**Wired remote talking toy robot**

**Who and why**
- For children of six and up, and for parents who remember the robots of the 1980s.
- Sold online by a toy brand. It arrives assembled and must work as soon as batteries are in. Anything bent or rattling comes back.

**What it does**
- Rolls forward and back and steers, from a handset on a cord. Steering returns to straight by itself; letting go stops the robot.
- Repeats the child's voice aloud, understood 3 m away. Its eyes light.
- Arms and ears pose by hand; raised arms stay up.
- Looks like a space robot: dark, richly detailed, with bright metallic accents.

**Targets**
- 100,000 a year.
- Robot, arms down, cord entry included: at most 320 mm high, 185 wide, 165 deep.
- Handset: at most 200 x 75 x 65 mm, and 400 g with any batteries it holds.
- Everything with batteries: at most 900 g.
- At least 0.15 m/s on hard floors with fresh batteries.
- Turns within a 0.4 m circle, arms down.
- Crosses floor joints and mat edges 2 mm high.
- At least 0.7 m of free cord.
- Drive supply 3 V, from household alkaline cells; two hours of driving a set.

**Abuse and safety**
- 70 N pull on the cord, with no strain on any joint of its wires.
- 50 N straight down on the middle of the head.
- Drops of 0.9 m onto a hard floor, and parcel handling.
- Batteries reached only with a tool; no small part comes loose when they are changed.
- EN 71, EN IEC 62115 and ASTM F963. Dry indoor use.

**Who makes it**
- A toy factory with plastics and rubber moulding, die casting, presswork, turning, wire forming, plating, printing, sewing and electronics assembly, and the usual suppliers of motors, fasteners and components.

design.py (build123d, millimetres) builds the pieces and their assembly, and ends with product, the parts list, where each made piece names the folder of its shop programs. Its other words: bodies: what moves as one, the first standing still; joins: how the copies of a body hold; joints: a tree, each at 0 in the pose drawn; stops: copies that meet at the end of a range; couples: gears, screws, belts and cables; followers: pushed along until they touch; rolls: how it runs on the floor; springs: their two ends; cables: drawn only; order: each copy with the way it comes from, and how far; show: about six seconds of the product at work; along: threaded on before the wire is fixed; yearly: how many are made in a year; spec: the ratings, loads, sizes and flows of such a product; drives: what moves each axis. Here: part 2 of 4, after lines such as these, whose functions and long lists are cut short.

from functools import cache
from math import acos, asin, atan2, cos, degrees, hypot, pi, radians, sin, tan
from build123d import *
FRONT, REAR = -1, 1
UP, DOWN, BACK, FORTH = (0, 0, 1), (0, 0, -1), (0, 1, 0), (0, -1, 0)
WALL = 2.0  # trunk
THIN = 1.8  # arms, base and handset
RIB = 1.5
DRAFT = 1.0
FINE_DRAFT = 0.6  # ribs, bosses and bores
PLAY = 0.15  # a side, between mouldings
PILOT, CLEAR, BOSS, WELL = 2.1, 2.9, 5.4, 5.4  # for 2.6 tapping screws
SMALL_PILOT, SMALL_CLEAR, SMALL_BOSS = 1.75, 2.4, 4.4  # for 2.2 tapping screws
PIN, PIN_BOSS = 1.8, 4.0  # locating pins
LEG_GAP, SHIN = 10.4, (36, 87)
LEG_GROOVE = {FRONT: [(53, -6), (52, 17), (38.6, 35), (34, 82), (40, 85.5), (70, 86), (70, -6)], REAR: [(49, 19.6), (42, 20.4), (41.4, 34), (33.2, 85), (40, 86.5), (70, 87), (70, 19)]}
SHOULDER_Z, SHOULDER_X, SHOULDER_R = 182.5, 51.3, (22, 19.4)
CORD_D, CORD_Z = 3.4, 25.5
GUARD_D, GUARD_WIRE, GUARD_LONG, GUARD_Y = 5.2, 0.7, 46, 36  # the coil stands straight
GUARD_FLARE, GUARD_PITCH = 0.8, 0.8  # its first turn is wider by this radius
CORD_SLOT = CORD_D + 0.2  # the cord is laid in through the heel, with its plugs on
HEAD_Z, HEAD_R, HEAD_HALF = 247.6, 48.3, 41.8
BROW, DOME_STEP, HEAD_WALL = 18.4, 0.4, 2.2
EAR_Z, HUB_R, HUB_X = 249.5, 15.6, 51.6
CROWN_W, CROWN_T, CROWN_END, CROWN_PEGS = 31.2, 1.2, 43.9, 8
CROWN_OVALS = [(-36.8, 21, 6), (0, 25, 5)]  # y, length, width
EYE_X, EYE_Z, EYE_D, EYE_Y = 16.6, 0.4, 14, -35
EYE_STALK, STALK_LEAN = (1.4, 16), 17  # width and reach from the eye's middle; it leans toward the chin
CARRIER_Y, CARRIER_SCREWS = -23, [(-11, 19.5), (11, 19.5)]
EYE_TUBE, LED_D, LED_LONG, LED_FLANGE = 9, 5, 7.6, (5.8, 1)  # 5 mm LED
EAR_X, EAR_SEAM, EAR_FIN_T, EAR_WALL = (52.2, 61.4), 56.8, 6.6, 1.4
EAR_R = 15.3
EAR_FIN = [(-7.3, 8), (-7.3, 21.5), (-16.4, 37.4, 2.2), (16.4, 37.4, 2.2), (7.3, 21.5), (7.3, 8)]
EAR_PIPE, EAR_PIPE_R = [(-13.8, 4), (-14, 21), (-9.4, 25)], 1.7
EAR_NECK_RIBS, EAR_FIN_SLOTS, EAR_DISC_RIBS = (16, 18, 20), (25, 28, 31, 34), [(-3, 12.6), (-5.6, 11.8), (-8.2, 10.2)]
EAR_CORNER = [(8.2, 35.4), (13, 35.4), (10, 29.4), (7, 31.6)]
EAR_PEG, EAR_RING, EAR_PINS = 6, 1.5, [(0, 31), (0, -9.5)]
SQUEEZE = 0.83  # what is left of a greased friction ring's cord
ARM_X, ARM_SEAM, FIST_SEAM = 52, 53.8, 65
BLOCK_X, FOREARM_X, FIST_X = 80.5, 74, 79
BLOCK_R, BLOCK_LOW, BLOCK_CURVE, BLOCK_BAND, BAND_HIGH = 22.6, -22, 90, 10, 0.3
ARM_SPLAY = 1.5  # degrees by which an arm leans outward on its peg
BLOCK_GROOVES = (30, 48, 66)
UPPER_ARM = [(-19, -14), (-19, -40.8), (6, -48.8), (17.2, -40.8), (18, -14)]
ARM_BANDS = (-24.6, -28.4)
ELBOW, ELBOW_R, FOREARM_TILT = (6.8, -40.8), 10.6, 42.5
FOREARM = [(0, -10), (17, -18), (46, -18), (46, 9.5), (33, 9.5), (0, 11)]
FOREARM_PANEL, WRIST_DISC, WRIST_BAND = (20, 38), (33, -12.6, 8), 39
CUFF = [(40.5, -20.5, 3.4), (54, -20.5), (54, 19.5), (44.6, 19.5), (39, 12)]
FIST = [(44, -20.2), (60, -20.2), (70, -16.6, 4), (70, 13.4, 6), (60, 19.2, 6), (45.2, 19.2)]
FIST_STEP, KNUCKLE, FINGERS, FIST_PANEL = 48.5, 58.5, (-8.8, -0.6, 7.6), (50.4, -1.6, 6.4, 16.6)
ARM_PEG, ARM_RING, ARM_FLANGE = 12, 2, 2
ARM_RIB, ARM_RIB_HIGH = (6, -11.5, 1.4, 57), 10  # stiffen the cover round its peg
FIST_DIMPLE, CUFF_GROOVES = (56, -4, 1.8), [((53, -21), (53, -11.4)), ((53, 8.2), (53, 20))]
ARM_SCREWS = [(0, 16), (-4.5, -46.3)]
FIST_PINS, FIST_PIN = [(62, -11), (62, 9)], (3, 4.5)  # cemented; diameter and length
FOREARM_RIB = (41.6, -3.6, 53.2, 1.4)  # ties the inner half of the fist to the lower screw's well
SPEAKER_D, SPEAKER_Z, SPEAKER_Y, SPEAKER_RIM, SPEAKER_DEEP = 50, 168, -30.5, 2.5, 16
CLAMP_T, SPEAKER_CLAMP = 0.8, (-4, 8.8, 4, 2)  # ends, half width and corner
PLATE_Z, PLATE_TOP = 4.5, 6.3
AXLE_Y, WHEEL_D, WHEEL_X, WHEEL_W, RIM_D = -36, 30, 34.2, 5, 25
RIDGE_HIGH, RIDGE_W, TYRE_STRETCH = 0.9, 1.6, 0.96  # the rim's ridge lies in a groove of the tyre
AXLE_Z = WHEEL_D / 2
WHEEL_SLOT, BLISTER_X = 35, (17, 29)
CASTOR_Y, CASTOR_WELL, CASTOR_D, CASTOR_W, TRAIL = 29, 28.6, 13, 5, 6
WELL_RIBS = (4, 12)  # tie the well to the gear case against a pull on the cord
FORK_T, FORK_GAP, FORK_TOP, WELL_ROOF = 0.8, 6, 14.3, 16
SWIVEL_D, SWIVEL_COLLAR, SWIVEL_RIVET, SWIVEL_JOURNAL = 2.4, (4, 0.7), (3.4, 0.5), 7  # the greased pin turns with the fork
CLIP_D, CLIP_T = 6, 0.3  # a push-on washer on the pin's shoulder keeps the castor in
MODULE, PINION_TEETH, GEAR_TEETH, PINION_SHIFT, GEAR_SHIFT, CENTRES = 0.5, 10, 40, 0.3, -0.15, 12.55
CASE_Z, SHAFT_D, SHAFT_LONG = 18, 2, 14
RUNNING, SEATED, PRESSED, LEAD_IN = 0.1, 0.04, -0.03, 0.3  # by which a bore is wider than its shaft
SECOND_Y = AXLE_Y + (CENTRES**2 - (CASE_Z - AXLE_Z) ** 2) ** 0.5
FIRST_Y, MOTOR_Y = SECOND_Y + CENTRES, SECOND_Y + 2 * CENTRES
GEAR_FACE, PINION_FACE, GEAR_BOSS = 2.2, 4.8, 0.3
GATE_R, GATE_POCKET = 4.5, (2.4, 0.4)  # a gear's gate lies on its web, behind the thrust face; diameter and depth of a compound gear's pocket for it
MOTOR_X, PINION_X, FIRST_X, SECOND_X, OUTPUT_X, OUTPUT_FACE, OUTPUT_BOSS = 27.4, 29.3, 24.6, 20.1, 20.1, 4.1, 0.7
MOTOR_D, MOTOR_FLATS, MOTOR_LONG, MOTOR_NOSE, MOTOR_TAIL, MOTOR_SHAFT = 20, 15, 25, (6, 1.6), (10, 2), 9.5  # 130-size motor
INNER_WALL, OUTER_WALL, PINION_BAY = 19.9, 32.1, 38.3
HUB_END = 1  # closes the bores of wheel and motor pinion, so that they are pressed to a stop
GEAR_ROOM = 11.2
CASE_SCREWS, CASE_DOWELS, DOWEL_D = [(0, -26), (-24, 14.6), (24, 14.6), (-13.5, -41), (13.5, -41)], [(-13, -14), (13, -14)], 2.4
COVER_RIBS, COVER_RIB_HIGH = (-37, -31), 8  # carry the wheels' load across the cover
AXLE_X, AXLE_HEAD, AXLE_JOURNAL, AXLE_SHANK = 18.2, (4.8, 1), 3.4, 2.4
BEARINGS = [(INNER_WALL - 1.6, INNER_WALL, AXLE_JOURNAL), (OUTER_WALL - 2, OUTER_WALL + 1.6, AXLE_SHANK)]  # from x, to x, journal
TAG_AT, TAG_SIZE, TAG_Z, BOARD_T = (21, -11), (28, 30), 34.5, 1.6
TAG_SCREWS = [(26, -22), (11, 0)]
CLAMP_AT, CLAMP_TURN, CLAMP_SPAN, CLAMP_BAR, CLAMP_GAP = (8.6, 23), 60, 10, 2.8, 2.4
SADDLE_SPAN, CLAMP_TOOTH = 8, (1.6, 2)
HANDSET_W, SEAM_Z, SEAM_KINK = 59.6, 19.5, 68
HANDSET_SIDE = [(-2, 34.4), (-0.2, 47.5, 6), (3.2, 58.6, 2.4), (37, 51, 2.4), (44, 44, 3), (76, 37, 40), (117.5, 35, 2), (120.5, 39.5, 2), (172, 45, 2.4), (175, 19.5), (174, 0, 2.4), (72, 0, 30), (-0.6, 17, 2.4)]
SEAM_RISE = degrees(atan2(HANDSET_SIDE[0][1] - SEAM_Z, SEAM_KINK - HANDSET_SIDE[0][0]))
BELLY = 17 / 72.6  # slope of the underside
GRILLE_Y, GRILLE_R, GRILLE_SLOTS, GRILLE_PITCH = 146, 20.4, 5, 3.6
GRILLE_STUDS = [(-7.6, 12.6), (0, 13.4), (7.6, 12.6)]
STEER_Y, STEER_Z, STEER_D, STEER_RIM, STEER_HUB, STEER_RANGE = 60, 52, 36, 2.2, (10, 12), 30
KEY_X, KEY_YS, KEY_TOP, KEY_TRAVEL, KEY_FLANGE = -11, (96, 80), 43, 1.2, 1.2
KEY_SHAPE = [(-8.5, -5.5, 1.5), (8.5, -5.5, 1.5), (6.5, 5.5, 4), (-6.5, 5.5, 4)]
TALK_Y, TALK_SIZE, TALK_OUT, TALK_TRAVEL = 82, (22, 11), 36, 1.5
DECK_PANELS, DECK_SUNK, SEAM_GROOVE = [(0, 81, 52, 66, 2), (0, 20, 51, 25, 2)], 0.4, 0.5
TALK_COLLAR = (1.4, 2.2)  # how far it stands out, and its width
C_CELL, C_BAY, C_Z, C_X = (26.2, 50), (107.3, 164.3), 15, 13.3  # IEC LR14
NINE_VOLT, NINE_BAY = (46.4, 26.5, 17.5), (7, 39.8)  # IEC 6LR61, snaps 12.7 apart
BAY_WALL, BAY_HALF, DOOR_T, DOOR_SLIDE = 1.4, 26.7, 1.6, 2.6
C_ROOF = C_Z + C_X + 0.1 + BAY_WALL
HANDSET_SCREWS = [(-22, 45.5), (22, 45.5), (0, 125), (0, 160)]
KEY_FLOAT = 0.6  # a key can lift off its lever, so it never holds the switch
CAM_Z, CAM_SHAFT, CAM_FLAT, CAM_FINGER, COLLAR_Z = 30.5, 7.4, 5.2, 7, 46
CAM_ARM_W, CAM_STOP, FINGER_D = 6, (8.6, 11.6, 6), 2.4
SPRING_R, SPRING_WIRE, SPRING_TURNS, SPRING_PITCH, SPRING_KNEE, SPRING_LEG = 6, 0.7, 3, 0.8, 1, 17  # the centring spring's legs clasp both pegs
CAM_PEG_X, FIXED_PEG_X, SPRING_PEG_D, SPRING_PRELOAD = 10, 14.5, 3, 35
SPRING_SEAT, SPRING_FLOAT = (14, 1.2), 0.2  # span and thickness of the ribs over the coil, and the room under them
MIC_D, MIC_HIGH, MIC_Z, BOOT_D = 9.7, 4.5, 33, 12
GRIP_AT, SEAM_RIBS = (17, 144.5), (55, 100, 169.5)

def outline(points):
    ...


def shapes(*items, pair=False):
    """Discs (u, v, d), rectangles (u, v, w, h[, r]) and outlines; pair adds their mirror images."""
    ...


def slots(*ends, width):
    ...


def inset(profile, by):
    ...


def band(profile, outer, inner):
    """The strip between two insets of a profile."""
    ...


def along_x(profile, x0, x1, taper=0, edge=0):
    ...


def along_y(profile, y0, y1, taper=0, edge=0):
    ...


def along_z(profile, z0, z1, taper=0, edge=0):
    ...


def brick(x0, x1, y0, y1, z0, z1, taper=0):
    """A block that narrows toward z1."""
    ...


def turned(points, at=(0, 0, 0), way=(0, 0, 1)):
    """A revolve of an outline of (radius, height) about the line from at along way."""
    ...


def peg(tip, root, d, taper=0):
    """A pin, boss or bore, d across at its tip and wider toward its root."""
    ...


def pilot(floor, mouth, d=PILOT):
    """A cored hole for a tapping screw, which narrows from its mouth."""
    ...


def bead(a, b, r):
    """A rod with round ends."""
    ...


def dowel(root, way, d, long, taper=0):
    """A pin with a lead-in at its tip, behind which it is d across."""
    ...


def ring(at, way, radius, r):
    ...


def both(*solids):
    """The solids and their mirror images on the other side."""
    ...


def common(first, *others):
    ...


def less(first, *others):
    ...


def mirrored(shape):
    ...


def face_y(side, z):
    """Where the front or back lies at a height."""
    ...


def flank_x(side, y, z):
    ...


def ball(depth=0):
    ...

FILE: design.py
def make_crown_strip():
    with BuildPart() as crown:
        add(common(brick(-CROWN_W / 2, CROWN_W / 2, -CROWN_END, CROWN_END, BROW - 0.2, 60), ball(DOME_STEP - CROWN_T)))
        for y, long, wide in CROWN_OVALS:
            oval = slots(((-(long - wide) / 2, y), ((long - wide) / 2, y)), width=wide)
            add(common(along_z(band(oval, 0, 1.3), BROW, 60), ball(DOME_STEP - CROWN_T - 0.6)))
        add(ball(DOME_STEP - 0.02), mode=Mode.SUBTRACT)
        add(both(peg((CROWN_PEGS, 0, HEAD_HALF - 4.5), (CROWN_PEGS, 0, HEAD_HALF - 0.5), 3)))
    return crown.part


def make_eye_carrier():
    """A plate with a tube for each eye; an LED stands in each tube's floor."""
    (x, z), back = CARRIER_SCREWS[1], CARRIER_Y + RIB
    with BuildPart() as carrier:
        add(along_y(outline([(-EYE_X - 7, EYE_Z - 7, 6), (EYE_X + 7, EYE_Z - 7, 6), (EYE_X + 7, EYE_Z + 5, 3), (x + 2, z + 3.2, 2), (-x - 2, z + 3.2, 2), (-EYE_X - 7, EYE_Z + 5, 3)]), CARRIER_Y, back))
        add(both(peg((EYE_X, EYE_Y + 1.2, EYE_Z), (EYE_X, CARRIER_Y, EYE_Z), EYE_TUBE + 2.4, DRAFT)))
        long = CARRIER_Y - EYE_Y
        bore = [(0, -2), (LED_D / 2 + 0.05, -2), (LED_D / 2 + 0.05, 1.2), (EYE_TUBE / 2 - 0.15, 2.4), (EYE_TUBE / 2, long - 4), (EYE_TUBE / 2, long), (0, long)]
        add(both(turned(bore, (EYE_X, CARRIER_Y, EYE_Z), (0, -1, 0)), peg((x, CARRIER_Y - 1, z), (x, back + 1, z), SMALL_CLEAR)), mode=Mode.SUBTRACT)
    return carrier.part


def make_eye_lens():
    """Concentric rings round a dome; z points forward from the tube's mouth."""
    r, skirt = EYE_D / 2, EYE_TUBE / 2 - 0.1
    rings = [(r, 1.3), (r - 1.2, 1.3, r - 0.6, 1.8), (r - 1.2, 1), (r - 2.2, 1), (r - 3.4, 1, r - 2.8, 1.5), (2.4, 1), (0.4, 2.5, 1.6, 2), (0, 2.5)]
    with BuildPart() as lens:
        add(turned([(0, 0), (skirt - 1, 0), (skirt - 1, -2.6), (skirt - 0.3, -2.6), (skirt, -2.2), (skirt, 0), (r, 0), *rings]))
        add(brick(-EYE_STALK[0] / 2, EYE_STALK[0] / 2, 1 - r, -EYE_STALK[1], 0, 1))
    return lens.part


def make_eye_led():
    """z = 0 is the face of the flange."""
    r, (flange, thick) = LED_D / 2, LED_FLANGE
    with BuildPart() as led:
        add(turned([(0, -thick), (flange / 2, -thick), (flange / 2, 0), (r, 0), (r, LED_LONG - r), (0, LED_LONG, r * sin(pi / 4), LED_LONG - r + r * sin(pi / 4))]))
        add(both(peg((1.27, 0, -thick - 3), (1.27, 0, 0), 0.5)))
    return led.part


@cache
def ear_form(way, wall=0):
    """The outer (1) or inner (-1) half of the left ear, or the room in it."""
    seam = EAR_SEAM - way * bool(wall)
    with BuildPart() as form:
        add(along_x(shapes((0, 0, 2 * (EAR_R - wall))), seam, EAR_X[way > 0] - way * wall, 2, max(1.2 - wall, 0)))
        add(along_x(inset(outline(EAR_FIN), wall), seam, EAR_SEAM + way * (EAR_FIN_T / 2 - wall), 2, max(0.7 - wall, 0)))
    return form.part


def ear_half(way):
    face, half = EAR_SEAM + way * EAR_FIN_T / 2, EAR_FIN[0][0]
    pipe = [Vector(EAR_SEAM, y, z) for y, z in EAR_PIPE]
    with BuildPart() as ear:
        add(ear_form(way))
        add([bead(pipe[0], pipe[1], EAR_PIPE_R), bead(pipe[1] + (pipe[2] - pipe[1]) * 0.05, pipe[2], EAR_PIPE_R - 0.15), bead((EAR_SEAM, 0, 36), (EAR_SEAM, 0, 37.8), 1.2)])
        add([peg(pipe[0] + (pipe[1] - pipe[0]) * a, pipe[0] + (pipe[1] - pipe[0]) * (a + 0.16), 2 * EAR_PIPE_R + 0.7) for a in (0.45, 0.74)])
        add([along_x(shapes((0, z, -2 * half + 0.9, 1.2, 0.5)), EAR_SEAM, face + way * 0.45, 1) for z in EAR_NECK_RIBS])
        add(along_x(shapes(EAR_CORNER, pair=True), face - way * 0.5, face + way * 0.35))
        add([bead((face - way * 0.2, -4, z), (face - way * 0.2, 4, z), 0.7) for z in EAR_FIN_SLOTS])
        add([ear_form(way, EAR_WALL), brick(EAR_SEAM, EAR_SEAM - way * 10, -30, 30, -30, 50)], mode=Mode.SUBTRACT)
    return ear.part


@cache
def make_ear_cap_left():
    face = EAR_X[1]
    with BuildPart() as ear:
        add(ear_half(1))
        add([along_x(shapes((0, 5.2, 15.4, 10.4), (0, -12, 3.4, 3.6, 1.5)), face - 0.5, face + 0.35), along_x(shapes((0, 0, 6)), face - 0.5, face + 1.1, 0, 0.4)])
        add([bead((face - 0.1, s * 1.9, z), (face - 0.1, s * (y - 0.8), z), 0.8) for z, y in EAR_DISC_RIBS for s in (-1, 1)])
        add([peg((EAR_SEAM, y, z), (EAR_SEAM + (2.2 if z > EAR_R else 3.5), y, z), PIN_BOSS, DRAFT) for y, z in EAR_PINS])
        add([peg((EAR_SEAM + 1.9, y, z), (EAR_SEAM - 1, y, z), PIN + 0.1) for y, z in EAR_PINS], mode=Mode.SUBTRACT)
    return ear.part


def flanged_peg(face, seat, d, cord, thick=RIB):
    """Shoulder, peg and flange that hold a limb in a wall; the friction ring lies between wall and flange."""
    r, rim, flange = d / 2, d / 2 + cord + 0.8, seat - WALL - cord * SQUEEZE
    return turned([(0, flange - thick), (rim - 0.3, flange - thick), (rim, flange - thick + 0.3), (rim, flange), (r, flange), (r, seat + 0.03), (rim, seat + 0.03), (rim, face + 0.5), (0, face + 0.5)], way=(1, 0, 0)), peg((flange, 0, 0), (face + 3, 0, 0), d - 3, FINE_DRAFT)


@cache
def make_ear_back_left():
    stub, hollow = flanged_peg(EAR_X[0], HUB_X, EAR_PEG, EAR_RING)
    with BuildPart() as ear:
        add([ear_half(-1), stub])
        add([peg((EAR_SEAM, y, z), (EAR_SEAM - (2.2 if z > EAR_R else 3.5), y, z), PIN_BOSS - 1.2, DRAFT) for y, z in EAR_PINS])
        add([peg((EAR_SEAM + 1.5, y, z), (EAR_SEAM - 0.5, y, z), PIN) for y, z in EAR_PINS])
        add(hollow, mode=Mode.SUBTRACT)
    return ear.part


def make_ear_cap_right():
    return mirrored(make_ear_cap_left())


def make_ear_back_right():
    return mirrored(make_ear_back_left())


def make_friction_ring(bore, cord):
    with BuildPart() as part:
        Torus((bore + cord) / 2, cord / 2)
    return part.part


# Arms

FOREARM_PLACE = Pos(*ELBOW) * Rot(0, 0, 180 + FOREARM_TILT)


def at_forearm(x, along, across):
    place = (FOREARM_PLACE * Pos(along, across)).position
    return Vector(x, place.X, place.Y)


def arm_sections():
    """Outline, outer face and edge radius of shoulder block, its band, upper arm, elbow, forearm and cuff."""
    block = outline([(-BLOCK_R, BLOCK_LOW, 2.6), (BLOCK_R, BLOCK_LOW, 2.6), (BLOCK_R, 0), (-BLOCK_R, 0, 0, BLOCK_R)])
    strap = shapes((0, BAND_HIGH + 0.5, BLOCK_BAND, 2 * BLOCK_R - 1))
    return [(block, BLOCK_X, 2), (strap, BLOCK_X + BAND_HIGH, 1.5), (outline(UPPER_ARM), FOREARM_X, 0), (shapes((*ELBOW, 2 * ELBOW_R)), FOREARM_X + 0.9, 0.6), (FOREARM_PLACE * outline(FOREARM), FOREARM_X, 0), (FOREARM_PLACE * outline(CUFF), FIST_X - 1.2, 2.6)]


def block_form(shape, face, edge, wall):
    """The shoulder block or its band, whose outer face curves in below the axis."""
    curve = lambda z: (face - wall - BLOCK_CURVE + (BLOCK_CURVE**2 - z * z) ** 0.5, z)
    with BuildPart() as block:
        add(along_x(inset(shape, wall), ARM_SEAM - bool(wall), face + 1, DRAFT))
        add(along_y(outline([(ARM_X, 30), (face - wall, 30), curve(0), (*curve(-30), *curve(-15)), (ARM_X, -30)]), -30, 30), mode=Mode.INTERSECT)
        if not wall:
            fillet([e for e in block.edges() if e.bounding_box().min.X > FOREARM_X and abs(e.center().Z) > 0.1], edge)
    return block.part


def fist_form(way, wall=0):
    """The outer (1) or inner (-1) half of the fist."""
    return along_x(FOREARM_PLACE * inset(outline(FIST), wall), FIST_SEAM - way * 0.5 * bool(wall), (ARM_X, FIST_X)[way > 0] - way * wall, 1.5, 3.2 - wall)


def fist_step(gap=0.0):
    """Where the cover takes over the inner half of the fist; its face leans for the mould."""
    with BuildPart() as part:
        with BuildSketch(Plane(at_forearm(0, 0, 0), x_dir=at_forearm(0, 1, 0) - at_forearm(0, 0, 0), z_dir=at_forearm(0, 0, 0) - at_forearm(0, 0, 1))):
            add(outline([(FIST_STEP + gap, FIST_SEAM), (FIST_STEP + gap - 1.2, FIST_SEAM - 24), (110, FIST_SEAM - 24), (110, FIST_SEAM)]))
        extrude(amount=70, both=True)
    return part.part


@cache
def arm_form(wall=0):
    with BuildPart() as form:
        add([block_form(*section, wall) for section in arm_sections()[:2]])
        add([along_x(inset(shape, wall), ARM_SEAM - bool(wall), x - wall, DRAFT, max(edge - wall, 0)) for shape, x, edge in arm_sections()[2:]])
        add(fist_form(1, wall))
    return form.part


def finger_grooves(way):
    face, tip, r = (ARM_X, FIST_X)[way > 0], FIST[2][0], 1.4
    out = r - 0.7
    grooves = [peg(at_forearm(FIST_SEAM - way, tip + out + 0.03, b), at_forearm(face + way * 0.5, tip + out - 0.42, b), 2 * r) for b in FINGERS]
    return grooves + [bead(at_forearm(face + way * (out + 0.2), KNUCKLE + 1.5, b), at_forearm(face + way * (out + 0.2), tip, b), r) for b in FINGERS]


def arm_relief():
    x = FOREARM_X
    a, b, d = WRIST_DISC
    (start, end), front = FOREARM_PANEL, FOREARM[1][1]
    parts = [ring((x + 0.8, *ELBOW), (1, 0, 0), 4.6, 0.7), ring(at_forearm(x, a, b), (1, 0, 0), d / 2 - 0.6, 0.7), along_x(FOREARM_PLACE * shapes((a, b, 2.6)), x - 0.5, x + 0.7)]
    parts += [along_x(slots(*[(ELBOW, (ELBOW[0] + 2.9 * cos(t), ELBOW[1] + 2.9 * sin(t))) for t in (pi / 2, pi * 7 / 6, pi * 11 / 6)], width=1), x, x + 1.4)]
    parts += [along_x(shapes((-10.4, -34.6, 11, 3.6)) + FOREARM_PLACE * shapes(*[(k, -7 + dz, 4, 1) for k, dz in ((12, 0), (18, -1.2), (24, 0), (30, 1.6))]), x - 0.5, x + 0.4)]
    parts += [along_x(shapes((-0.5, z, 39, 2.2, 1)), ARM_SEAM, x + 1.2, DRAFT, 0.5) for z in ARM_BANDS]
    parts += [along_x(FOREARM_PLACE * shapes((WRIST_BAND - 0.2, -4.3, 1.8, 29.6, 0.8)), ARM_SEAM, x + 1.2, FINE_DRAFT)]
    parts += [along_x(FOREARM_PLACE * shapes(((start + end) / 2, front + 0.2, end - start, 2.2)), ARM_SEAM, x - 4, DRAFT)]
    parts += [along_x(FOREARM_PLACE * shapes((KNUCKLE + 3.5, 0, 7, 30, 1), FIST_PANEL), FIST_X - 0.5, FIST_X + 0.4)]
    return parts


def block_grooves():
    r, lean, grooves = 2.2, tan(radians(DRAFT + 0.4)), []
    for angle in (*BLOCK_GROOVES, *(-a for a in BLOCK_GROOVES)):
        way = Vector(0, sin(radians(angle)), cos(radians(angle)))
        grooves.append(bead(way * (BLOCK_R + r - 0.6) + Vector(ARM_SEAM + 6, 0, 0), way * (BLOCK_R + r - 0.6 - 24 * lean) + Vector(ARM_SEAM + 30, 0, 0), r))
        grooves.append(bead(way * 12 + Vector(BLOCK_X + r - 0.6, 0, 0), way * (BLOCK_R + 3) + Vector(BLOCK_X + r - 0.6, 0, 0), r - 0.05))
    return grooves


ARM_JOINT_X = ARM_X + 7  # where the screw wells meet the bosses


@cache
def make_arm_shell_left():
    with BuildPart() as arm:
        add(arm_form())
        add(arm_relief())
        cuff = [bead(at_forearm(FIST_X + 0.6, *a), at_forearm(FIST_X + 0.6, *b), 1.2) for a, b in CUFF_GROOVES]
        add(block_grooves() + finger_grooves(1) + cuff + [along_x(FOREARM_PLACE * shapes(FIST_DIMPLE), FIST_X - 0.6, FIST_X + 1)], mode=Mode.SUBTRACT)
        add([arm_form(THIN), fist_step()], mode=Mode.SUBTRACT)
        floors = (BLOCK_X - THIN, FOREARM_X - THIN)
        add([peg((ARM_JOINT_X, y, z), (x + 0.3, y, z), SMALL_BOSS, FINE_DRAFT) for (y, z), x in zip(ARM_SCREWS, floors)])
        add([peg(at_forearm(FIST_SEAM, *at), at_forearm(FIST_X - 1.5, *at), FIST_PIN[0] + 2.2, FINE_DRAFT) for at in FIST_PINS])
        pilots = [pilot((x - 1, y, z), (ARM_JOINT_X - 1, y, z), SMALL_PILOT) for (y, z), x in zip(ARM_SCREWS, floors)]
        add(pilots + [pilot(at_forearm(FIST_X - 2.6, *at), at_forearm(FIST_SEAM - 1, *at), FIST_PIN[0] + 0.1) for at in FIST_PINS], mode=Mode.SUBTRACT)
    return arm.part


def splay(side):
    """Tips an arm outward about the top of its shoulder boss."""
    pivot = Pos(side * ARM_X, 0, SHOULDER_R[1])
    return pivot * Rot(0, -side * ARM_SPLAY, 0) * pivot.inverse()


def arm_lid():
    with BuildSketch() as sketch:
        add([shape for shape, x, edge in arm_sections()])
    return sketch.sketch

@cache
def make_arm_cover_left():
    stub, hollow = flanged_peg(ARM_X + 0.7, SHOULDER_X, ARM_PEG, ARM_RING, ARM_FLANGE)
    with BuildPart() as cover:
        add(less(along_x(arm_lid(), ARM_X, ARM_SEAM), fist_step(0.15)))
        add(common(less(fist_form(-1), fist_form(-1, THIN), *finger_grooves(-1)), fist_step(0.1)))
        add([stub.moved(splay(1).inverse()), *[peg((ARM_JOINT_X, y, z), (ARM_X + 0.5, y, z), WELL + 1.6, DRAFT) for y, z in ARM_SCREWS]])
        add(along_x(shapes(ARM_RIB, pair=True), ARM_SEAM - 0.5, ARM_SEAM + ARM_RIB_HIGH, FINE_DRAFT))
        add(along_x(FOREARM_PLACE * shapes(FOREARM_RIB), ARM_SEAM - 0.5, ARM_SEAM + ARM_RIB_HIGH, FINE_DRAFT))
        for at in FIST_PINS:
            add([peg(at_forearm(FIST_SEAM, *at), at_forearm(ARM_X + 1.5, *at), FIST_PIN[0] + 0.8, FINE_DRAFT), dowel(at_forearm(FIST_SEAM, *at), (1, 0, 0), *FIST_PIN)])
        wells = [part for y, z in ARM_SCREWS for part in (peg((ARM_JOINT_X - RIB, y, z), (ARM_X - 1, y, z), WELL - 0.8, DRAFT), peg((ARM_X, y, z), (ARM_JOINT_X + 1, y, z), SMALL_CLEAR))]
        add([hollow, *wells], mode=Mode.SUBTRACT)
    return cover.part


def make_arm_shell_right():
    return mirrored(make_arm_shell_left())


def make_arm_cover_right():
    return mirrored(make_arm_cover_left())


# Base plate, gear trains and castor


def plate_outline():
    """The inside of the sole, less a little play."""
    toe, heel = face_y(FRONT, PLATE_Z) + WALL + 0.2, face_y(REAR, PLATE_TOP) - WALL - 0.2
    x = lambda side, y: flank_x(side, y, PLATE_TOP) - WALL - 0.25
    notch, depth = LEG_GAP / 2 + WALL + 0.9, -LEG_GROOVE[FRONT][1][0] + WALL + 0.3
    half = [(notch, depth), (notch, toe), (x(FRONT, toe), toe), (x(FRONT, 0), 0), (x(REAR, heel), heel)]
    return outline([*half, *[(-u, v) for u, v in reversed(half)]])


def case_plan(wall=0):
    """The gear case from above: a pocket for each train and a bay for the motors; with a wall, its outside."""
    front, near, far = AXLE_Y - GEAR_ROOM - wall, MOTOR_Y - MOTOR_FLATS / 2 - 0.15 - wall, MOTOR_Y + MOTOR_FLATS / 2 + 0.15 + wall
    half = [(INNER_WALL - wall, near), (INNER_WALL - wall, front), (OUTER_WALL + wall, front), (OUTER_WALL + wall, MOTOR_Y - 4.4 - wall), (PINION_BAY + wall, MOTOR_Y - 4.4 - wall), (PINION_BAY + wall, far)]
    return outline([*half, *[(-u, v) for u, v in reversed(half)]])


def case_ribs():
    """Bearing ribs and motor cradles from above, as (x, y, width, length)."""
    cradle = MOTOR_FLATS + 2.6
    return [(FIRST_X - 0.2 - RIB / 2, FIRST_Y + 0.4, RIB, 9), (SECOND_X + 7.5 + 0.7, SECOND_Y, 1.4, 8), (MOTOR_X + 0.8, MOTOR_Y, 1.4, cradle), (MOTOR_X - MOTOR_LONG - 0.8, MOTOR_Y, 1.4, cradle),
            (OUTER_WALL + 2.2, FIRST_Y, 2, 5), (INNER_WALL - 2.3, SECOND_Y, 2, 5), (INNER_WALL + 1.4, MOTOR_Y - MOTOR_FLATS / 2 - 0.9, 4, RIB)]


def seat(x0, x1, y, z, d):
    """A bore along x, split at its axis; its edges are broken, so that the shaft drops in."""
    mouth = d / 2 + LEAD_IN / 2
    return peg((x0, y, z), (x1, y, z), d) + along_x(outline([(y - mouth, z), (y, z - 2 * mouth * 0.45), (y + mouth, z), (y, z + 2 * mouth * 0.45)]), x0, x1)


def case_seats():
    """Half of each lies in the base plate and half in the cover."""
    return both(seat(INNER_WALL + 0.05, INNER_WALL + SHAFT_LONG + 0.2, FIRST_Y, CASE_Z, SHAFT_D + SEATED), seat(OUTER_WALL - SHAFT_LONG - 0.3, OUTER_WALL - 0.05, SECOND_Y, CASE_Z, SHAFT_D + SEATED),
                seat(MOTOR_X - 1, MOTOR_X + 2.5, MOTOR_Y, CASE_Z, MOTOR_NOSE[0] + 0.1), seat(0.2, 3.5, MOTOR_Y, CASE_Z, MOTOR_TAIL[0] + 0.1))


def axle_seats():
    """The axles' greased bearings: the lower halves lie in the base plate, the loaded upper ones in tongues of the cover."""
    return both(*[seat(x0 - 0.5, x1 + 0.5, AXLE_Y, AXLE_Z, d + RUNNING) for x0, x1, d in BEARINGS])


def tongues(play=0):
    """The cover's tongues; with play, the slots that they enter."""
    return both(*[brick(x0 + 0.1 - 4 * play, x1 - 0.1 + 4 * play, AXLE_Y - d / 2 - 1.3 - play, AXLE_Y + d / 2 + 1.3 + play, CASE_Z + 0.5, AXLE_Z, FINE_DRAFT) for x0, x1, d in BEARINGS])


def blister(wall=0):
    """Room under the plate for an output gear."""
    x0, x1 = (INNER_WALL + 0.1, BLISTER_X[1] - wall) if wall else BLISTER_X
    return common(peg((x0, AXLE_Y, AXLE_Z), (x1, AXLE_Y, AXLE_Z), 2 * (GEAR_ROOM + RIB - wall)), brick(0, 40, -60, 0, 0, PLATE_TOP + 0.3 if wall else PLATE_Z + 0.5))


def castor_well(wall=0):
    return peg((0, CASTOR_Y, WELL_ROOF + wall), (0, CASTOR_Y, PLATE_Z + (0.5 if wall else -1)), CASTOR_WELL - 0.4 + 2 * wall, DRAFT)


def grip_tray(place, deep):
    """Bosses, side walls and saddles under a cord clamp, whose underside lies at place; and the bosses' pilots. The cord runs along y."""
    x, y = CLAMP_SPAN / 2, (SADDLE_SPAN + RIB) / 2
    parts = both(peg((x, 0, 0), (x, 0, -deep), SMALL_BOSS, FINE_DRAFT), brick(x - 0.9, x + 0.9, -y - 0.2, y + 0.2, -deep, 0, FINE_DRAFT))
    parts += [brick(-x, x, s * (y - RIB - 0.1), s * (y + 0.1), -deep, -CLAMP_GAP, FINE_DRAFT) for s in (-1, 1)]
    return [part.moved(place) for part in parts], [hole.moved(place) for hole in both(pilot((x, 0, -6.2), (x, 0, 1), SMALL_PILOT))]


CLAMP_Z = CORD_Z + CLAMP_GAP / 2
CLAMP_PLACE = Pos(*CLAMP_AT, CLAMP_Z) * Rot(0, 0, CLAMP_TURN)
SWIVEL_LOW = FORK_TOP + SWIVEL_COLLAR[1]
SWIVEL_TOP = SWIVEL_LOW + SWIVEL_JOURNAL


def guard_stop():
    """A forked rib that keeps the cord guard from being pushed in."""
    rib = brick(-5, 5, GUARD_Y - 2, GUARD_Y + 0.05, WELL_ROOF + 1.2, CORD_Z + 3.5, FINE_DRAFT)
    r = CORD_SLOT / 2
    return less(rib, along_y(outline([(-r, CORD_Z), (r, CORD_Z, 0, CORD_Z - r), (r + 0.4, CORD_Z + 4), (-r - 0.4, CORD_Z + 4)]), GUARD_Y - 3, GUARD_Y + 1))


def make_base_plate():
    grip, grip_pilots = grip_tray(CLAMP_PLACE, CLAMP_Z - WELL_ROOF - 1.2)
    ties = both(*[brick(x - RIB / 2, x + RIB / 2, MOTOR_Y + MOTOR_FLATS / 2 + 0.8, CASTOR_Y - 6, PLATE_TOP - 0.2, WELL_ROOF + 1, FINE_DRAFT) for x in WELL_RIBS])
    x0, _, d = BEARINGS[1]
    with BuildPart() as plate:
        add(along_z(plate_outline(), PLATE_Z, PLATE_TOP))
        add(both(along_z(shapes((OUTER_WALL + RIB + 10.1, AXLE_Y, 20, WHEEL_SLOT)), 0, 10)), mode=Mode.SUBTRACT)
        add(along_z(case_plan(RIB + 0.1) - case_plan(), PLATE_TOP, CASE_Z, FINE_DRAFT))
        add([along_z(shapes(*case_ribs(), pair=True), PLATE_TOP - 0.1, CASE_Z, FINE_DRAFT), *both(blister()), castor_well(THIN)])
        add(both(brick(x0, OUTER_WALL + 0.5, AXLE_Y - d / 2 - 0.8, AXLE_Y + d / 2 + 0.8, PLATE_TOP - 0.1, AXLE_Z + 0.5, FINE_DRAFT)))
        add([peg((x, y, CASE_Z), (x, y, PLATE_Z + 0.5), BOSS - 0.2, FINE_DRAFT) for x, y in CASE_SCREWS] + grip + ties + [guard_stop()])
        add([dowel((x, y, CASE_Z), UP, DOWEL_D, THIN + 1) + peg((x, y, CASE_Z), (x, y, PLATE_Z + 0.5), DOWEL_D + 0.6, FINE_DRAFT) for x, y in CASE_DOWELS])
        add([*both(blister(RIB)), castor_well()], mode=Mode.SUBTRACT)
        add([peg((0, CASTOR_Y, z), (0, CASTOR_Y, WELL_ROOF + 1), SWIVEL_D + 2.8, FINE_DRAFT) for z in (SWIVEL_LOW, SWIVEL_TOP)])
        pilots = [pilot((x, y, PLATE_Z - 1 if x == 0 else PLATE_TOP), (x, y, CASE_Z + 1)) for x, y in CASE_SCREWS] + [peg((*CASE_SCREWS[0], PLATE_Z + 2.5), (*CASE_SCREWS[0], PLATE_Z - 1), 3.4)]
        journal = Pos(0, CASTOR_Y) * bore(SWIVEL_D + RUNNING, SWIVEL_LOW, SWIVEL_TOP)
        add([*pilots, *grip_pilots, *tongues(RUNNING), *axle_seats(), *case_seats(), journal, brick(-12, 12, -14.5, 4.5, PLATE_Z - 1, PLATE_Z + 0.25)], mode=Mode.SUBTRACT)
    return plate.part


def cover_form(wall):
    """The room under the gear cover; with a wall, its outside."""
    r, top = GEAR_ROOM + wall, CASE_Z + GEAR_ROOM + wall - 0.2
    side = outline([(AXLE_Y - r - 0.1, CASE_Z - 4), (AXLE_Y - r + 0.2, CASE_Z + 2 + wall / 2), (AXLE_Y - 5 - wall / 2, AXLE_Z + r), (SECOND_Y - 5, top), (20, top), (20, CASE_Z - 4)])
    return common(along_z(case_plan(wall), CASE_Z - (wall < RIB), CASE_Z + 20, FINE_DRAFT), along_x(side, -45, 45))


COVER_TOP = CASE_Z + GEAR_ROOM + RIB - 0.2


def make_gear_cover():
    """Closes both trains, holds shafts, axles and motors down and carries the tag board."""
    (x1, y1), y0 = CASE_SCREWS[2], CASE_SCREWS[3][1] - 4
    x, _, d = BEARINGS[1]
    with BuildPart() as cover:
        add(cover_form(RIB))
        add(along_z(shapes((0, (y0 + MOTOR_Y) / 2, 2 * INNER_WALL - 1, MOTOR_Y - y0), (x1, y1 - 2, 8, 11.4, 3), pair=True), CASE_Z, CASE_Z + THIN))
        add([brick(0.5 - INNER_WALL, INNER_WALL - 0.5, y - RIB / 2, y + RIB / 2, CASE_Z + 1, CASE_Z + COVER_RIB_HIGH, FINE_DRAFT) for y in COVER_RIBS])
        add(cover_form(0), mode=Mode.SUBTRACT)
        ribs = [(x, y, w + 0.1, long) for x, y, w, long in case_ribs()]
        add(along_z(shapes(*ribs, pair=True), COVER_TOP - 0.5, CASE_Z, FINE_DRAFT))
        add(tongues() + both(common(brick(x - 0.1, OUTER_WALL + 0.5, AXLE_Y - d / 2 - 1.5, AXLE_Y + d / 2 + 1.5, COVER_TOP, CASE_Z + 0.1, FINE_DRAFT), cover_form(RIB / 2))))
        add([peg((x, y, TAG_Z), (x, y, COVER_TOP - 0.5), SMALL_BOSS, FINE_DRAFT) for x, y in TAG_SCREWS])
        holes = [peg((x, y, CASE_Z - 1), (x, y, CASE_Z + 3), CLEAR) for x, y in CASE_SCREWS] + [pilot((x, y, COVER_TOP - 2), (x, y, TAG_Z + 1), SMALL_PILOT) for x, y in TAG_SCREWS]
        holes += [peg((x, y, CASE_Z - 1), (x, y, CASE_Z + 3), DOWEL_D + RUNNING) for x, y in CASE_DOWELS]
        add([*holes, *case_seats(), *axle_seats(), *both(brick(3, 7, MOTOR_Y - 5.5, MOTOR_Y + 5.5, COVER_TOP - RIB - 0.3, COVER_TOP + 1))], mode=Mode.SUBTRACT)
    return cover.part


@cache
def teeth(count, shift):
    """Involute teeth of 20 degrees, the first along x."""
    pitch, angle = MODULE * count / 2, radians(20)
    base, tip, root = pitch * cos(angle), pitch + MODULE * (1 + shift), pitch - MODULE * (1.25 - shift)
    involute = lambda a: tan(a) - a
    half = lambda r: (pi / 2 + 2 * shift * tan(angle) - 0.06) / count + involute(angle) - involute(acos(min(base / r, 1)))
    low = max(base, root)
    spot = lambda r, a: (r * cos(a), r * sin(a))
    points = []
    for k in range(count):
        a, mid = 2 * pi * k / count, (low + tip) / 2
        rise = [spot(low, a - half(low)), (*spot(tip, a - half(tip)), *spot(mid, a - half(mid))), spot(tip, a + half(tip)), (*spot(low, a + half(low)), *spot(mid, a + half(mid)))]
        points += [spot(root, a - half(low)), *rise, spot(root, a + half(low))] if root < base else rise
    return outline(points)


def bore(d, z0, z1, blind=False):
    """A hole along z with a lead-in at each open end."""
    r = d / 2
    end = [(r, z1), (0, z1)] if blind else [(r, z1 - LEAD_IN), (r + 0.25, z1), (r + 0.25, z1 + 1), (0, z1 + 1)]
    return turned([(0, z0 - 1), (r + 0.25, z0 - 1), (r + 0.25, z0), (r, z0 + LEAD_IN), *end])


PINION_DEEP = MOTOR_X + MOTOR_SHAFT - PINION_X


def make_motor_pinion():
    with BuildPart() as pinion:
        extrude(teeth(PINION_TEETH, PINION_SHIFT), PINION_FACE)
        add(peg((0, 0, PINION_DEEP + HUB_END), (0, 0, PINION_FACE), 3.9, FINE_DRAFT))
        add(bore(SHAFT_D + PRESSED, 0, PINION_DEEP, blind=True), mode=Mode.SUBTRACT)
    return pinion.part


def make_compound_gear():
    top = PINION_FACE + GEAR_FACE
    with BuildPart() as gear:
        extrude(teeth(PINION_TEETH, PINION_SHIFT), PINION_FACE)
        add([along_z(teeth(GEAR_TEETH, GEAR_SHIFT), PINION_FACE, top), peg((0, 0, top + GEAR_BOSS), (0, 0, top), 4.6)])
        add(bore(SHAFT_D + RUNNING, 0, top + GEAR_BOSS), mode=Mode.SUBTRACT)
        add(peg((GATE_R, 0, top - GATE_POCKET[1]), (GATE_R, 0, top + 1), GATE_POCKET[0], DRAFT), mode=Mode.SUBTRACT)
    return gear.part


def make_output_gear():
    with BuildPart() as gear:
        add([along_z(teeth(GEAR_TEETH, GEAR_SHIFT), OUTPUT_BOSS, OUTPUT_FACE), peg((0, 0, 0), (0, 0, 1), 5.6)])
        add([along_z(shapes((0, 0, 16)) - shapes((0, 0, 5.8)), OUTPUT_FACE - 1.4, OUTPUT_FACE), bore(AXLE_SHANK + PRESSED, 0, OUTPUT_FACE)], mode=Mode.SUBTRACT)
    return gear.part


def pin_profile(d, long, head_d=0, head_h=0, steps=()):
    """(radius, z) of a headed pin: the shank runs from z = 0 to its chamfered tip; steps are (diameter, end) of thicker lengths under the head."""
    r, radii = d / 2, [size / 2 for size, _ in steps] + [d / 2]
    head = [(0, -head_h), (head_d / 2 - 0.25, -head_h), (head_d / 2, 0.25 - head_h), (head_d / 2, 0), (radii[0], 0)] if head_d else [(0, 0), (r - 0.2, 0), (r, LEAD_IN)]
    shoulders = [corner for (_, z), a, b in zip(steps, radii, radii[1:]) for corner in ((a, z - LEAD_IN * (a - b < LEAD_IN)), (b, z))]
    return [*head, *shoulders, (r, long - LEAD_IN), (r - 0.2, long), (0, long)]


WHEEL_HUB = 0.3  # stands proud of the rim, toward the gear case
GEAR_SHAFT = (SHAFT_D, SHAFT_LONG)
# The output gear passes over the wheel's thinner seat, and stops on the journal's shoulder.
HALF_AXLE = (SHAFT_D, WHEEL_X + WHEEL_W - HUB_END - AXLE_X, *AXLE_HEAD, [(AXLE_JOURNAL, OUTPUT_X - AXLE_X), (AXLE_SHANK, WHEEL_X - WHEEL_HUB + 0.1 - AXLE_X)])
CASTOR_PIN = (SHAFT_D, FORK_GAP + 2 * FORK_T + 0.5, 3.4, 0.7)


def headed(profile):
    with BuildPart() as pin:
        with BuildSketch(Plane.XZ):
            add(outline(profile))
        revolve(axis=Axis.Z)
    return pin.part


def make_gear_shaft():
    return headed(pin_profile(*GEAR_SHAFT))


def make_half_axle():
    return headed(pin_profile(*HALF_AXLE))


def make_castor_pin():
    return headed(pin_profile(*CASTOR_PIN))


CLIP_Z = SWIVEL_TOP + 0.15 - FORK_TOP  # above the web's top


def swivel_profile(riveted=True):
    """z = 0 is the face of the collar that lies on the fork; the tail is riveted over under the web."""
    r, (collar, thick), (head, high), seat, tip = SWIVEL_D / 2, SWIVEL_COLLAR, SWIVEL_RIVET, SHAFT_D / 2, CLIP_Z + 1.4
    low = -FORK_T - high * (1 if riveted else (head / SWIVEL_D) ** 2)
    tail = [(head / 2, low), (head / 2, -FORK_T), (r, -FORK_T)] if riveted else [(r, low)]
    return [(0, low), *tail, (r, 0), (collar / 2, 0), (collar / 2, thick), (r, thick), (r, CLIP_Z), (seat, CLIP_Z), (seat, tip - LEAD_IN), (seat - 0.2, tip), (0, tip)]


def make_swivel_pin(riveted=True):
    return headed(swivel_profile(riveted))


def make_swivel_clip():
    """Its four teeth are drawn flat."""
    with BuildPart() as clip:
        with BuildSketch():
            Circle(CLIP_D / 2)
            add(shapes((0, 0, SHAFT_D + PRESSED), (0, 0, CLIP_D - 1.8, 0.3), (0, 0, 0.3, CLIP_D - 1.8)), mode=Mode.SUBTRACT)
        extrude(amount=CLIP_T)
    return clip.part


def rim_profile(r):
    """The rim's face, with the ridge that holds the tyre both ways."""
    z0, z1 = (WHEEL_W - RIDGE_W) / 2, (WHEEL_W + RIDGE_W) / 2
    return [(r, 0), (r, z0), (r + RIDGE_HIGH, z0 + 0.2), (r + RIDGE_HIGH, z1 - 0.2), (r, z1), (r, WHEEL_W)]


def make_drive_wheel():
    r = RIM_D / 2
    with BuildPart() as wheel:
        add(turned([(0, -WHEEL_HUB), (2.7, -WHEEL_HUB), (2.7, 1.7), (r - 1.6, 1.7), (r - 1.6, 0), *rim_profile(r), (r - 1.6, WHEEL_W), (r - 1.6, 3.3), (2.7, 3.3), (2.7, WHEEL_W), (0, WHEEL_W)]))
        add(bore(SHAFT_D + PRESSED, -WHEEL_HUB, WHEEL_W - HUB_END, blind=True), mode=Mode.SUBTRACT)
    return wheel.part


def make_tyre():
    r = WHEEL_D / 2
    with BuildPart() as tyre:
        add(turned([(r, WHEEL_W, 0.6), (r, 0, 0.6), *rim_profile(RIM_D / 2 * TYRE_STRETCH)]))
    return tyre.part


FORK_AXLE = CASTOR_D / 2 - FORK_TOP  # below the web's top
FORK_BEND, FORK_WEB, FORK_EYE = 0.8, (-3, 5), 2.8


def make_castor_fork():
    """A U of strip; z = 0 is the web's top, on the swivel axis."""
    half, low = FORK_GAP / 2, FORK_AXLE - FORK_EYE - 1
    with BuildPart() as fork:
        add(along_y(outline([(-half - FORK_T, low), (-half - FORK_T, 0, FORK_BEND + FORK_T), (half + FORK_T, 0, FORK_BEND + FORK_T), (half + FORK_T, low), (half, low), (half, -FORK_T, FORK_BEND), (-half, -FORK_T, FORK_BEND), (-half, low)]), -5, 12))
        add(along_x(outline([(FORK_WEB[0], 1), *fork_cheek(), (FORK_WEB[1], 1)]), -10, 10), mode=Mode.INTERSECT)
        add([peg((0, 0, -2), (0, 0, 1), SWIVEL_D + RUNNING), peg((-9, TRAIL, FORK_AXLE), (9, TRAIL, FORK_AXLE), SHAFT_D + 0.2)], mode=Mode.SUBTRACT)
    return fork.part


def fork_cheek():
    return [(FORK_WEB[0], -3), (TRAIL - FORK_EYE + 0.6, FORK_AXLE - FORK_EYE, 1.5), (TRAIL + FORK_EYE + 0.4, FORK_AXLE - FORK_EYE, 1.5), (TRAIL + FORK_EYE, FORK_AXLE + 2), (FORK_WEB[1], -3)]


def make_castor_wheel():
    r, h = CASTOR_D / 2, CASTOR_W / 2
    with BuildPart() as wheel:
        add(turned([(0, -h - 0.3), (2.2, -h - 0.3), (2.3, -1), (r - 2, -1), (r - 1.9, -h), (r - 0.7, -h), (r - 0.7, h, r, 0), (r - 1.9, h), (r - 2, 1), (2.3, 1), (2.2, h + 0.3), (0, h + 0.3)]))
        add(bore(SHAFT_D + PRESSED, -h - 0.3, h + 0.3), mode=Mode.SUBTRACT)
    return wheel.part


def make_motor():
    """Can and end cap; the shaft runs along z from the front face."""
    with BuildPart() as motor:
        add(along_z(shapes((0, 0, MOTOR_D)) & shapes((0, 0, MOTOR_D, MOTOR_FLATS)), 0, -MOTOR_LONG))
        add([peg((0, 0, MOTOR_NOSE[1]), (0, 0, 0), MOTOR_NOSE[0]), peg((0, 0, -MOTOR_LONG - MOTOR_TAIL[1]), (0, 0, -MOTOR_LONG), MOTOR_TAIL[0])])
        add([brick(8, 13.4, y - 1, y + 1, -22.55, -22.25) for y in (-3, 3)])
        add([peg((0, 0, -MOTOR_LONG), (0, 0, 3), SHAFT_D + 0.06), peg((0, 0, -19), (0, 0, -4), 12.6)], mode=Mode.SUBTRACT)
    return motor.part


def make_motor_rotor():
    with BuildPart() as rotor:
        add([peg((0, 0, 0.1 - MOTOR_LONG), (0, 0, MOTOR_SHAFT), SHAFT_D), peg((0, 0, -18.9), (0, 0, -4.1), 12)])
    return rotor.part


def make_speaker():
    """z points to the magnet."""
    r = SPEAKER_D / 2
    with BuildPart() as speaker:
        add(turned([(r, 0), (r, SPEAKER_RIM), (r - 2.8, SPEAKER_RIM), (r - 3.6, 5), (11, 9), (11, SPEAKER_DEEP, 1), (0, SPEAKER_DEEP), (0, 4.4), (6, 6.4), (r - 4.5, 1.2), (r - 2, 1.2), (r - 2, 0)]))
        add(brick(-6, 6, 11.5, 16, 6, 9))
    return speaker.part


def make_speaker_clamp():
    x0, x1, half, corner = SPEAKER_CLAMP
    with BuildPart() as clamp:
        with BuildSketch():
            add(shapes(((x0 + x1) / 2, 0, x1 - x0, 2 * half, corner)))
            Circle(CLEAR / 2, mode=Mode.SUBTRACT)
        extrude(amount=CLAMP_T)
    return clamp.part


def make_cord_clamp():
    thick, deep = CLAMP_TOOTH
    with BuildPart() as clamp:
        with BuildSketch():
            RectangleRounded(CLAMP_SPAN + 5.6, SADDLE_SPAN + RIB, 2)
            with GridLocations(CLAMP_SPAN, 0, 2, 1):
                Circle(SMALL_CLEAR / 2, mode=Mode.SUBTRACT)
        extrude(amount=CLAMP_BAR)
        add(brick(-2.5, 2.5, -thick / 2, thick / 2, 0, -deep, 8))
    return clamp.part


def guard_coils():
    """Centre-line radius and turns of each step of the cord guard, from its flared inner end."""
    r = (GUARD_D - GUARD_WIRE) / 2
    return [(r + GUARD_FLARE, 1), (r + GUARD_FLARE / 2, 0.5), (r, int(GUARD_LONG / GUARD_PITCH) - 2)]


def make_cord_guard():
    """A coil of wire, drawn plain; its flared end is caught behind the rear shell."""
    with BuildPart() as guard:
        z = 0
        for r, turns in guard_coils():
            with BuildSketch(Plane.XY.offset(z)):
                Circle(r + GUARD_WIRE / 2)
                Circle(r - GUARD_WIRE / 2, mode=Mode.SUBTRACT)
            extrude(amount=turns * GUARD_PITCH + GUARD_WIRE)
            z += turns * GUARD_PITCH
    return guard.part


def bare_board(x, y, wide, long, screws, holes=()):
    with BuildPart() as board:
        add(along_z(shapes((x, y, wide, long, 1.5)), 0, BOARD_T))
        add(along_z(shapes(*[(u, v, SMALL_CLEAR) for u, v in screws], *holes), -1, 3), mode=Mode.SUBTRACT)
    return board.part


def make_tag_board():
    return bare_board(*TAG_AT, *TAG_SIZE, TAG_SCREWS)


def make_screw(d, long):
    """A pan-head tapping screw with a cross recess."""
    r, head, high = d / 2, 0.945 * d, 0.83 * d
    with BuildPart() as screw:
        add(turned([(0, -long), (0.1 * d, -long), (r, 0.8 * d - long), (r, 0), (head, 0), (head, high * 0.55), (head * 0.66, high), (0, high)]))
        add(along_z(shapes((0, 0, d, 0.22 * d), (0, 0, 0.22 * d, d)), high * 0.4, high + 1), mode=Mode.SUBTRACT)
    return screw.part


# Handset


def seam_z(y):
    return SEAM_Z + max(SEAM_KINK - y, 0) * tan(radians(SEAM_RISE))


def belly_z(y):
    return max(HANDSET_SIDE[-2][0] - y, 0) * BELLY


def top_z(y):
    """The upper shell's outer face."""
    return next(z0 + (z1 - z0) * (y - y0) / (y1 - y0) for (y0, z0, *_), (y1, z1, *_) in zip(HANDSET_SIDE[2:], HANDSET_SIDE[3:]) if y0 <= y <= y1)


def along_seam(section):
    """A section (x, height over the seam) run along the kinked seam."""
    face = Pos(0, SEAM_KINK, SEAM_Z) * (Plane.XZ * outline(section))
    with BuildPart() as part:
        extrude(face, 140, dir=(0, 1, 0))
        extrude(face, 90, dir=(0, -cos(radians(SEAM_RISE)), sin(radians(SEAM_RISE))))
    return part.part


@cache
def handset_form(way, wall=0):
    """The upper (1) or lower (-1) half of the handset, or the room in it."""
    half, lean, start = HANDSET_W / 2 - wall, tan(radians(DRAFT)), -0.5 * bool(wall)
    side = inset(outline(HANDSET_SIDE), wall)
    flanks = [(s * (half - h * lean), way * h) for s, h in ((-1, start), (1, start), (1, 45), (-1, 45))]
    with BuildPart() as form:
        add(along_x(side, -35, 35))
        if way > 0:
            add(brick(-half - 0.1, half + 0.1, -50, 250, SEAM_Z - 1, 70, FINE_DRAFT), mode=Mode.INTERSECT)
            flanks = [(-40, start), (40, start), (40, 45), (-40, 45)]
        add(along_seam(flanks), mode=Mode.INTERSECT)
        if not wall:
            fillet([e for e in form.edges() if abs(e.center().X) > half - 2 and way * (e.center().Z - seam_z(e.center().Y)) > 0.5 and abs(e.center().Y - SEAM_KINK) > 0.01], 1.6)
    return form.part


def seam_groove():
    """A rebate round the lower shell's rim, which shows as a line."""
    return less(along_seam([(-40, 0.2), (40, 0.2), (40, -SEAM_GROOVE), (-40, -SEAM_GROOVE)]), handset_form(-1, SEAM_GROOVE))


def seam_ribs():
    """Ribs on the lower shell's flanks that rise past the seam and locate the upper one."""
    inner, ribs = HANDSET_W / 2 - THIN - 0.05, []
    for y in SEAM_RIBS:
        rib = brick(inner - 1.7, inner + 1, y - 1, y + 1, belly_z(y) + 1.3, seam_z(y) + 2, FINE_DRAFT)
        ribs.append(less(rib, along_seam([(inner, 0), (40, 0), (40, 5), (inner, 5)])))
    return both(*ribs)


GRILLE_PLANE = Plane((0, GRILLE_Y, top_z(GRILLE_Y)), x_dir=(1, 0, 0), z_dir=(0, top_z(GRILLE_Y - 5) - top_z(GRILLE_Y + 5), 10))
KEY_SEAT = 31  # top of the keys' flanges at rest
TALK_Z = SEAM_Z + TALK_SIZE[1] / 2 + 0.1
TALK_SEAT = HANDSET_W / 2 - THIN - 0.5
CORD_OUT_Z = C_ROOF + 4
GRIP_Z = CORD_OUT_Z + CLAMP_GAP / 2


def key_place(k):
    return Pos(KEY_X, KEY_YS[k]) * Rot(0, 0, 180 * k)


def handset_joint_z(y):
    """Where the lower shell's screw seats meet the upper shell's bosses."""
    return C_ROOF if y > C_BAY[0] else 35


def hanging(x, y, low, d):
    """A boss from the upper shell down to a height."""
    return peg((x, y, low), (x, y, 62), d, FINE_DRAFT)


SPRING_Z = CAM_Z + THIN + SPRING_WIRE / 2 + 0.05  # of the lower leg


def spring_peg(x, y, root, tip):
    """A pointed peg between the centring spring's legs."""
    r, long = SPRING_PEG_D / 2, abs(tip - root)
    return turned([(0, 0), (r - 0.9, 0), (r, 0.9), (r, 4.4), (r + 0.012 * (long - 4.4), long), (0, long)], (x, y, tip), (0, 0, root - tip))


def spring_seat(root):
    """Four ribs round the stem's bearing seat the coil, and keep its legs on both pegs."""
    low = SPRING_Z + SPRING_HIGH + SPRING_WIRE / 2 + SPRING_FLOAT
    return along_z(shapes((0, STEER_Y, *SPRING_SEAT), (0, STEER_Y, *SPRING_SEAT[::-1])), root, low, FINE_DRAFT)


def on_grille(sketch, z0, z1):
    return along_z(sketch, z0, z1).moved(GRILLE_PLANE.location)


def grille_slots():
    bars = [((x0, k * GRILLE_PITCH), (x1, k * GRILLE_PITCH)) for k in range(-2, GRILLE_SLOTS - 2) for x0, x1 in ((-14 + k * k * 0.8, -7), (-4.4, 4.4), (7, 14 - k * k * 0.8))]
    return common(along_z(Pos(0, GRILLE_Y) * slots(*bars, width=1.6), 35, 50), on_grille(shapes((0, 0, 40)), -THIN - 0.05, 2))


def top_openings():
    """For the steering stem, the keys, the talk button and the cord."""
    holes = [peg((0, STEER_Y, COLLAR_Z + 1), (0, STEER_Y, CAM_Z), CAM_SHAFT + 2 * PLAY, FINE_DRAFT), cord_notch(0)]
    holes += [along_z(key_place(k) * inset(outline(KEY_SHAPE), -PLAY - 0.1), KEY_SEAT - 1, 40, FINE_DRAFT) for k in (0, 1)]
    return holes + [brick(-35, 1 - TALK_SEAT, TALK_Y - TALK_SIZE[0] / 2 - 0.3, TALK_Y + TALK_SIZE[0] / 2 + 0.3, SEAM_Z - 1, TALK_Z + TALK_SIZE[1] / 2 + PLAY, FINE_DRAFT)]


def talk_collar(z):
    """The frame round the talk button, from the seam up or down to z."""
    out, wide = TALK_COLLAR
    return brick(-HANDSET_W / 2 - out, 1 - HANDSET_W / 2, TALK_Y - TALK_SIZE[0] / 2 - wide, TALK_Y + TALK_SIZE[0] / 2 + wide, SEAM_Z, z, FINE_DRAFT)

def make_handset_top():
    (near, far, long), stop_x = CAM_STOP, KEY_FLANGE + TALK_TRAVEL - TALK_SEAT
    with BuildPart() as shell:
        add(handset_form(1))
        add([less(along_z(shapes(panel), 30, 65), handset_form(1).moved(Pos(0, 0, -DECK_SUNK))) for panel in DECK_PANELS], mode=Mode.SUBTRACT)
        add([ring(GRILLE_PLANE.offset(-0.4).origin, GRILLE_PLANE.z_dir, GRILLE_R, 2.3), on_grille(band(slots(((-6.6, 0), (6.6, 0)), width=20), 0, 1), -0.5, 0.5)])
        add(peg((0, STEER_Y, COLLAR_Z), (0, STEER_Y, top_z(STEER_Y) - 3), CAM_SHAFT + 3.4, DRAFT))
        add(talk_collar(TALK_Z + TALK_SIZE[1] / 2 + TALK_COLLAR[1]))
        add(on_grille(shapes(*[(x, s * y, 3) for x, y in GRILLE_STUDS for s in (-1, 1)]), -0.6, 1), mode=Mode.SUBTRACT)
        add(handset_form(1, THIN), mode=Mode.SUBTRACT)
        # Bosses, guides and stops
        fittings = [hanging(x, y, handset_joint_z(y), BOSS - 0.2) for x, y in HANDSET_SCREWS] + [hanging(0, STEER_Y, CAM_Z + THIN + 0.1, CAM_SHAFT + 3), hanging(0, GRILLE_Y, MIC_Z, BOOT_D + 2.4)]
        fittings += [Pos(0, STEER_Y) * Rot(0, 0, s * STEER_RANGE) * brick(near, far, s * (CAM_ARM_W / 2 - 0.1), s * (CAM_ARM_W / 2 + long), 44, CAM_Z - 0.5, FINE_DRAFT) for s in (-1, 1)]
        fittings += [spring_seat(44), spring_peg(FIXED_PEG_X, STEER_Y, 44, CAM_Z - 0.5), *[along_z(key_place(k) * inset(outline(KEY_SHAPE), -1.6), 38, KEY_SEAT + KEY_FLOAT, FINE_DRAFT) for k in (0, 1)]]
        guide = [(-30, 0.2), (stop_x - 0.15, 0.2), (stop_x - 0.15, -1.8), (stop_x + 1.8, -1.8), (stop_x + 1.8, 2.1), (-30, 2.1)]
        fittings += [along_z(outline([(x, TALK_Y + s * (TALK_SIZE[0] / 2 + y)) for x, y in guide[::s]]), 37, SEAM_Z + 2.7, FINE_DRAFT) for s in (-1, 1)]
        fittings += [brick(stop_x, stop_x + 1.4, TALK_Y - 12, TALK_Y + 12, 36, TALK_Z + TALK_SIZE[1] / 2 + 0.4), brick(-30, -TALK_SEAT, TALK_Y - 12, TALK_Y + 12, 36, TALK_Z + TALK_SIZE[1] / 2)]
        add([common(part, handset_form(1, THIN - 0.5)) for part in fittings])
        holes = [grille_slots()]
        holes += [pilot((x, y, top_z(y) - 1.2), (x, y, handset_joint_z(y) - 1)) for x, y in HANDSET_SCREWS]
        holes += [peg((0, GRILLE_Y, MIC_Z + MIC_HIGH + 1), (0, GRILLE_Y, MIC_Z - 1), BOOT_D - 0.2, FINE_DRAFT)]
        holes += [common(peg((0, GRILLE_Y, 45), (0, GRILLE_Y, MIC_Z), BOOT_D - 1.6, FINE_DRAFT), handset_form(1, THIN))]
        add(holes + top_openings(), mode=Mode.SUBTRACT)
    return shell.part


def cord_notch(less_by):
    """The notch for the cord in the far wall; narrower, the tongue that closes it from below."""
    x, r = GRIP_AT[0], CORD_D / 2 + 0.2
    top = [(x + r - less_by, CORD_OUT_Z - r), (x - r + less_by, CORD_OUT_Z - r)] if less_by else [(x + r, CORD_OUT_Z), (x - r, CORD_OUT_Z, x, CORD_OUT_Z + r)]
    low, half = (1, r + 0.7 - less_by) if less_by else (SEAM_Z - 1, r + 0.35)
    return along_y(outline([(x - half, low), (x + half, low), *top]), 170, 177)


def c_bay(wall=0):
    """The room for two C cells side by side; with a wall, its outside."""
    half, top = BAY_HALF + wall, C_ROOF - BAY_WALL + wall
    section = outline([(-half - 0.2, -1 + 2 * bool(wall)), (half + 0.2, -1 + 2 * bool(wall)), (half - 0.1, top, C_X + wall - 0.1), (0.1 - half, top, C_X + wall - 0.1)])
    return common(along_y(section, 100, 170), brick(-40, 40, C_BAY[0] - wall - 0.3, C_BAY[1] + wall + 0.3, -1, 40, FINE_DRAFT))


NINE_Y = sum(NINE_BAY) / 2
NINE_PLACE = Pos(0, NINE_Y, belly_z(NINE_Y)) * Rot(-degrees(atan2(BELLY, 1)), 0, 0) * Pos(0, -0.6, DOOR_T + 0.2)


def nine_roof(y, wall=0):
    return belly_z(y) + DOOR_T + NINE_VOLT[2] + 1.1 + wall


def nine_bay(wall=0):
    """The room for the 9 V battery and its snap; with a wall, its outside."""
    low = 1 if wall else -1
    side = outline([(0, belly_z(0) + low), (50, belly_z(50) + low), (50, nine_roof(50, wall)), (0, nine_roof(0, wall))])
    return common(along_x(side, -40, 40), brick(-BAY_HALF + 0.4 - wall, BAY_HALF - 0.4 + wall, NINE_BAY[0] - wall - 0.3, NINE_BAY[1] + wall + 0.3, 0, 45, FINE_DRAFT))
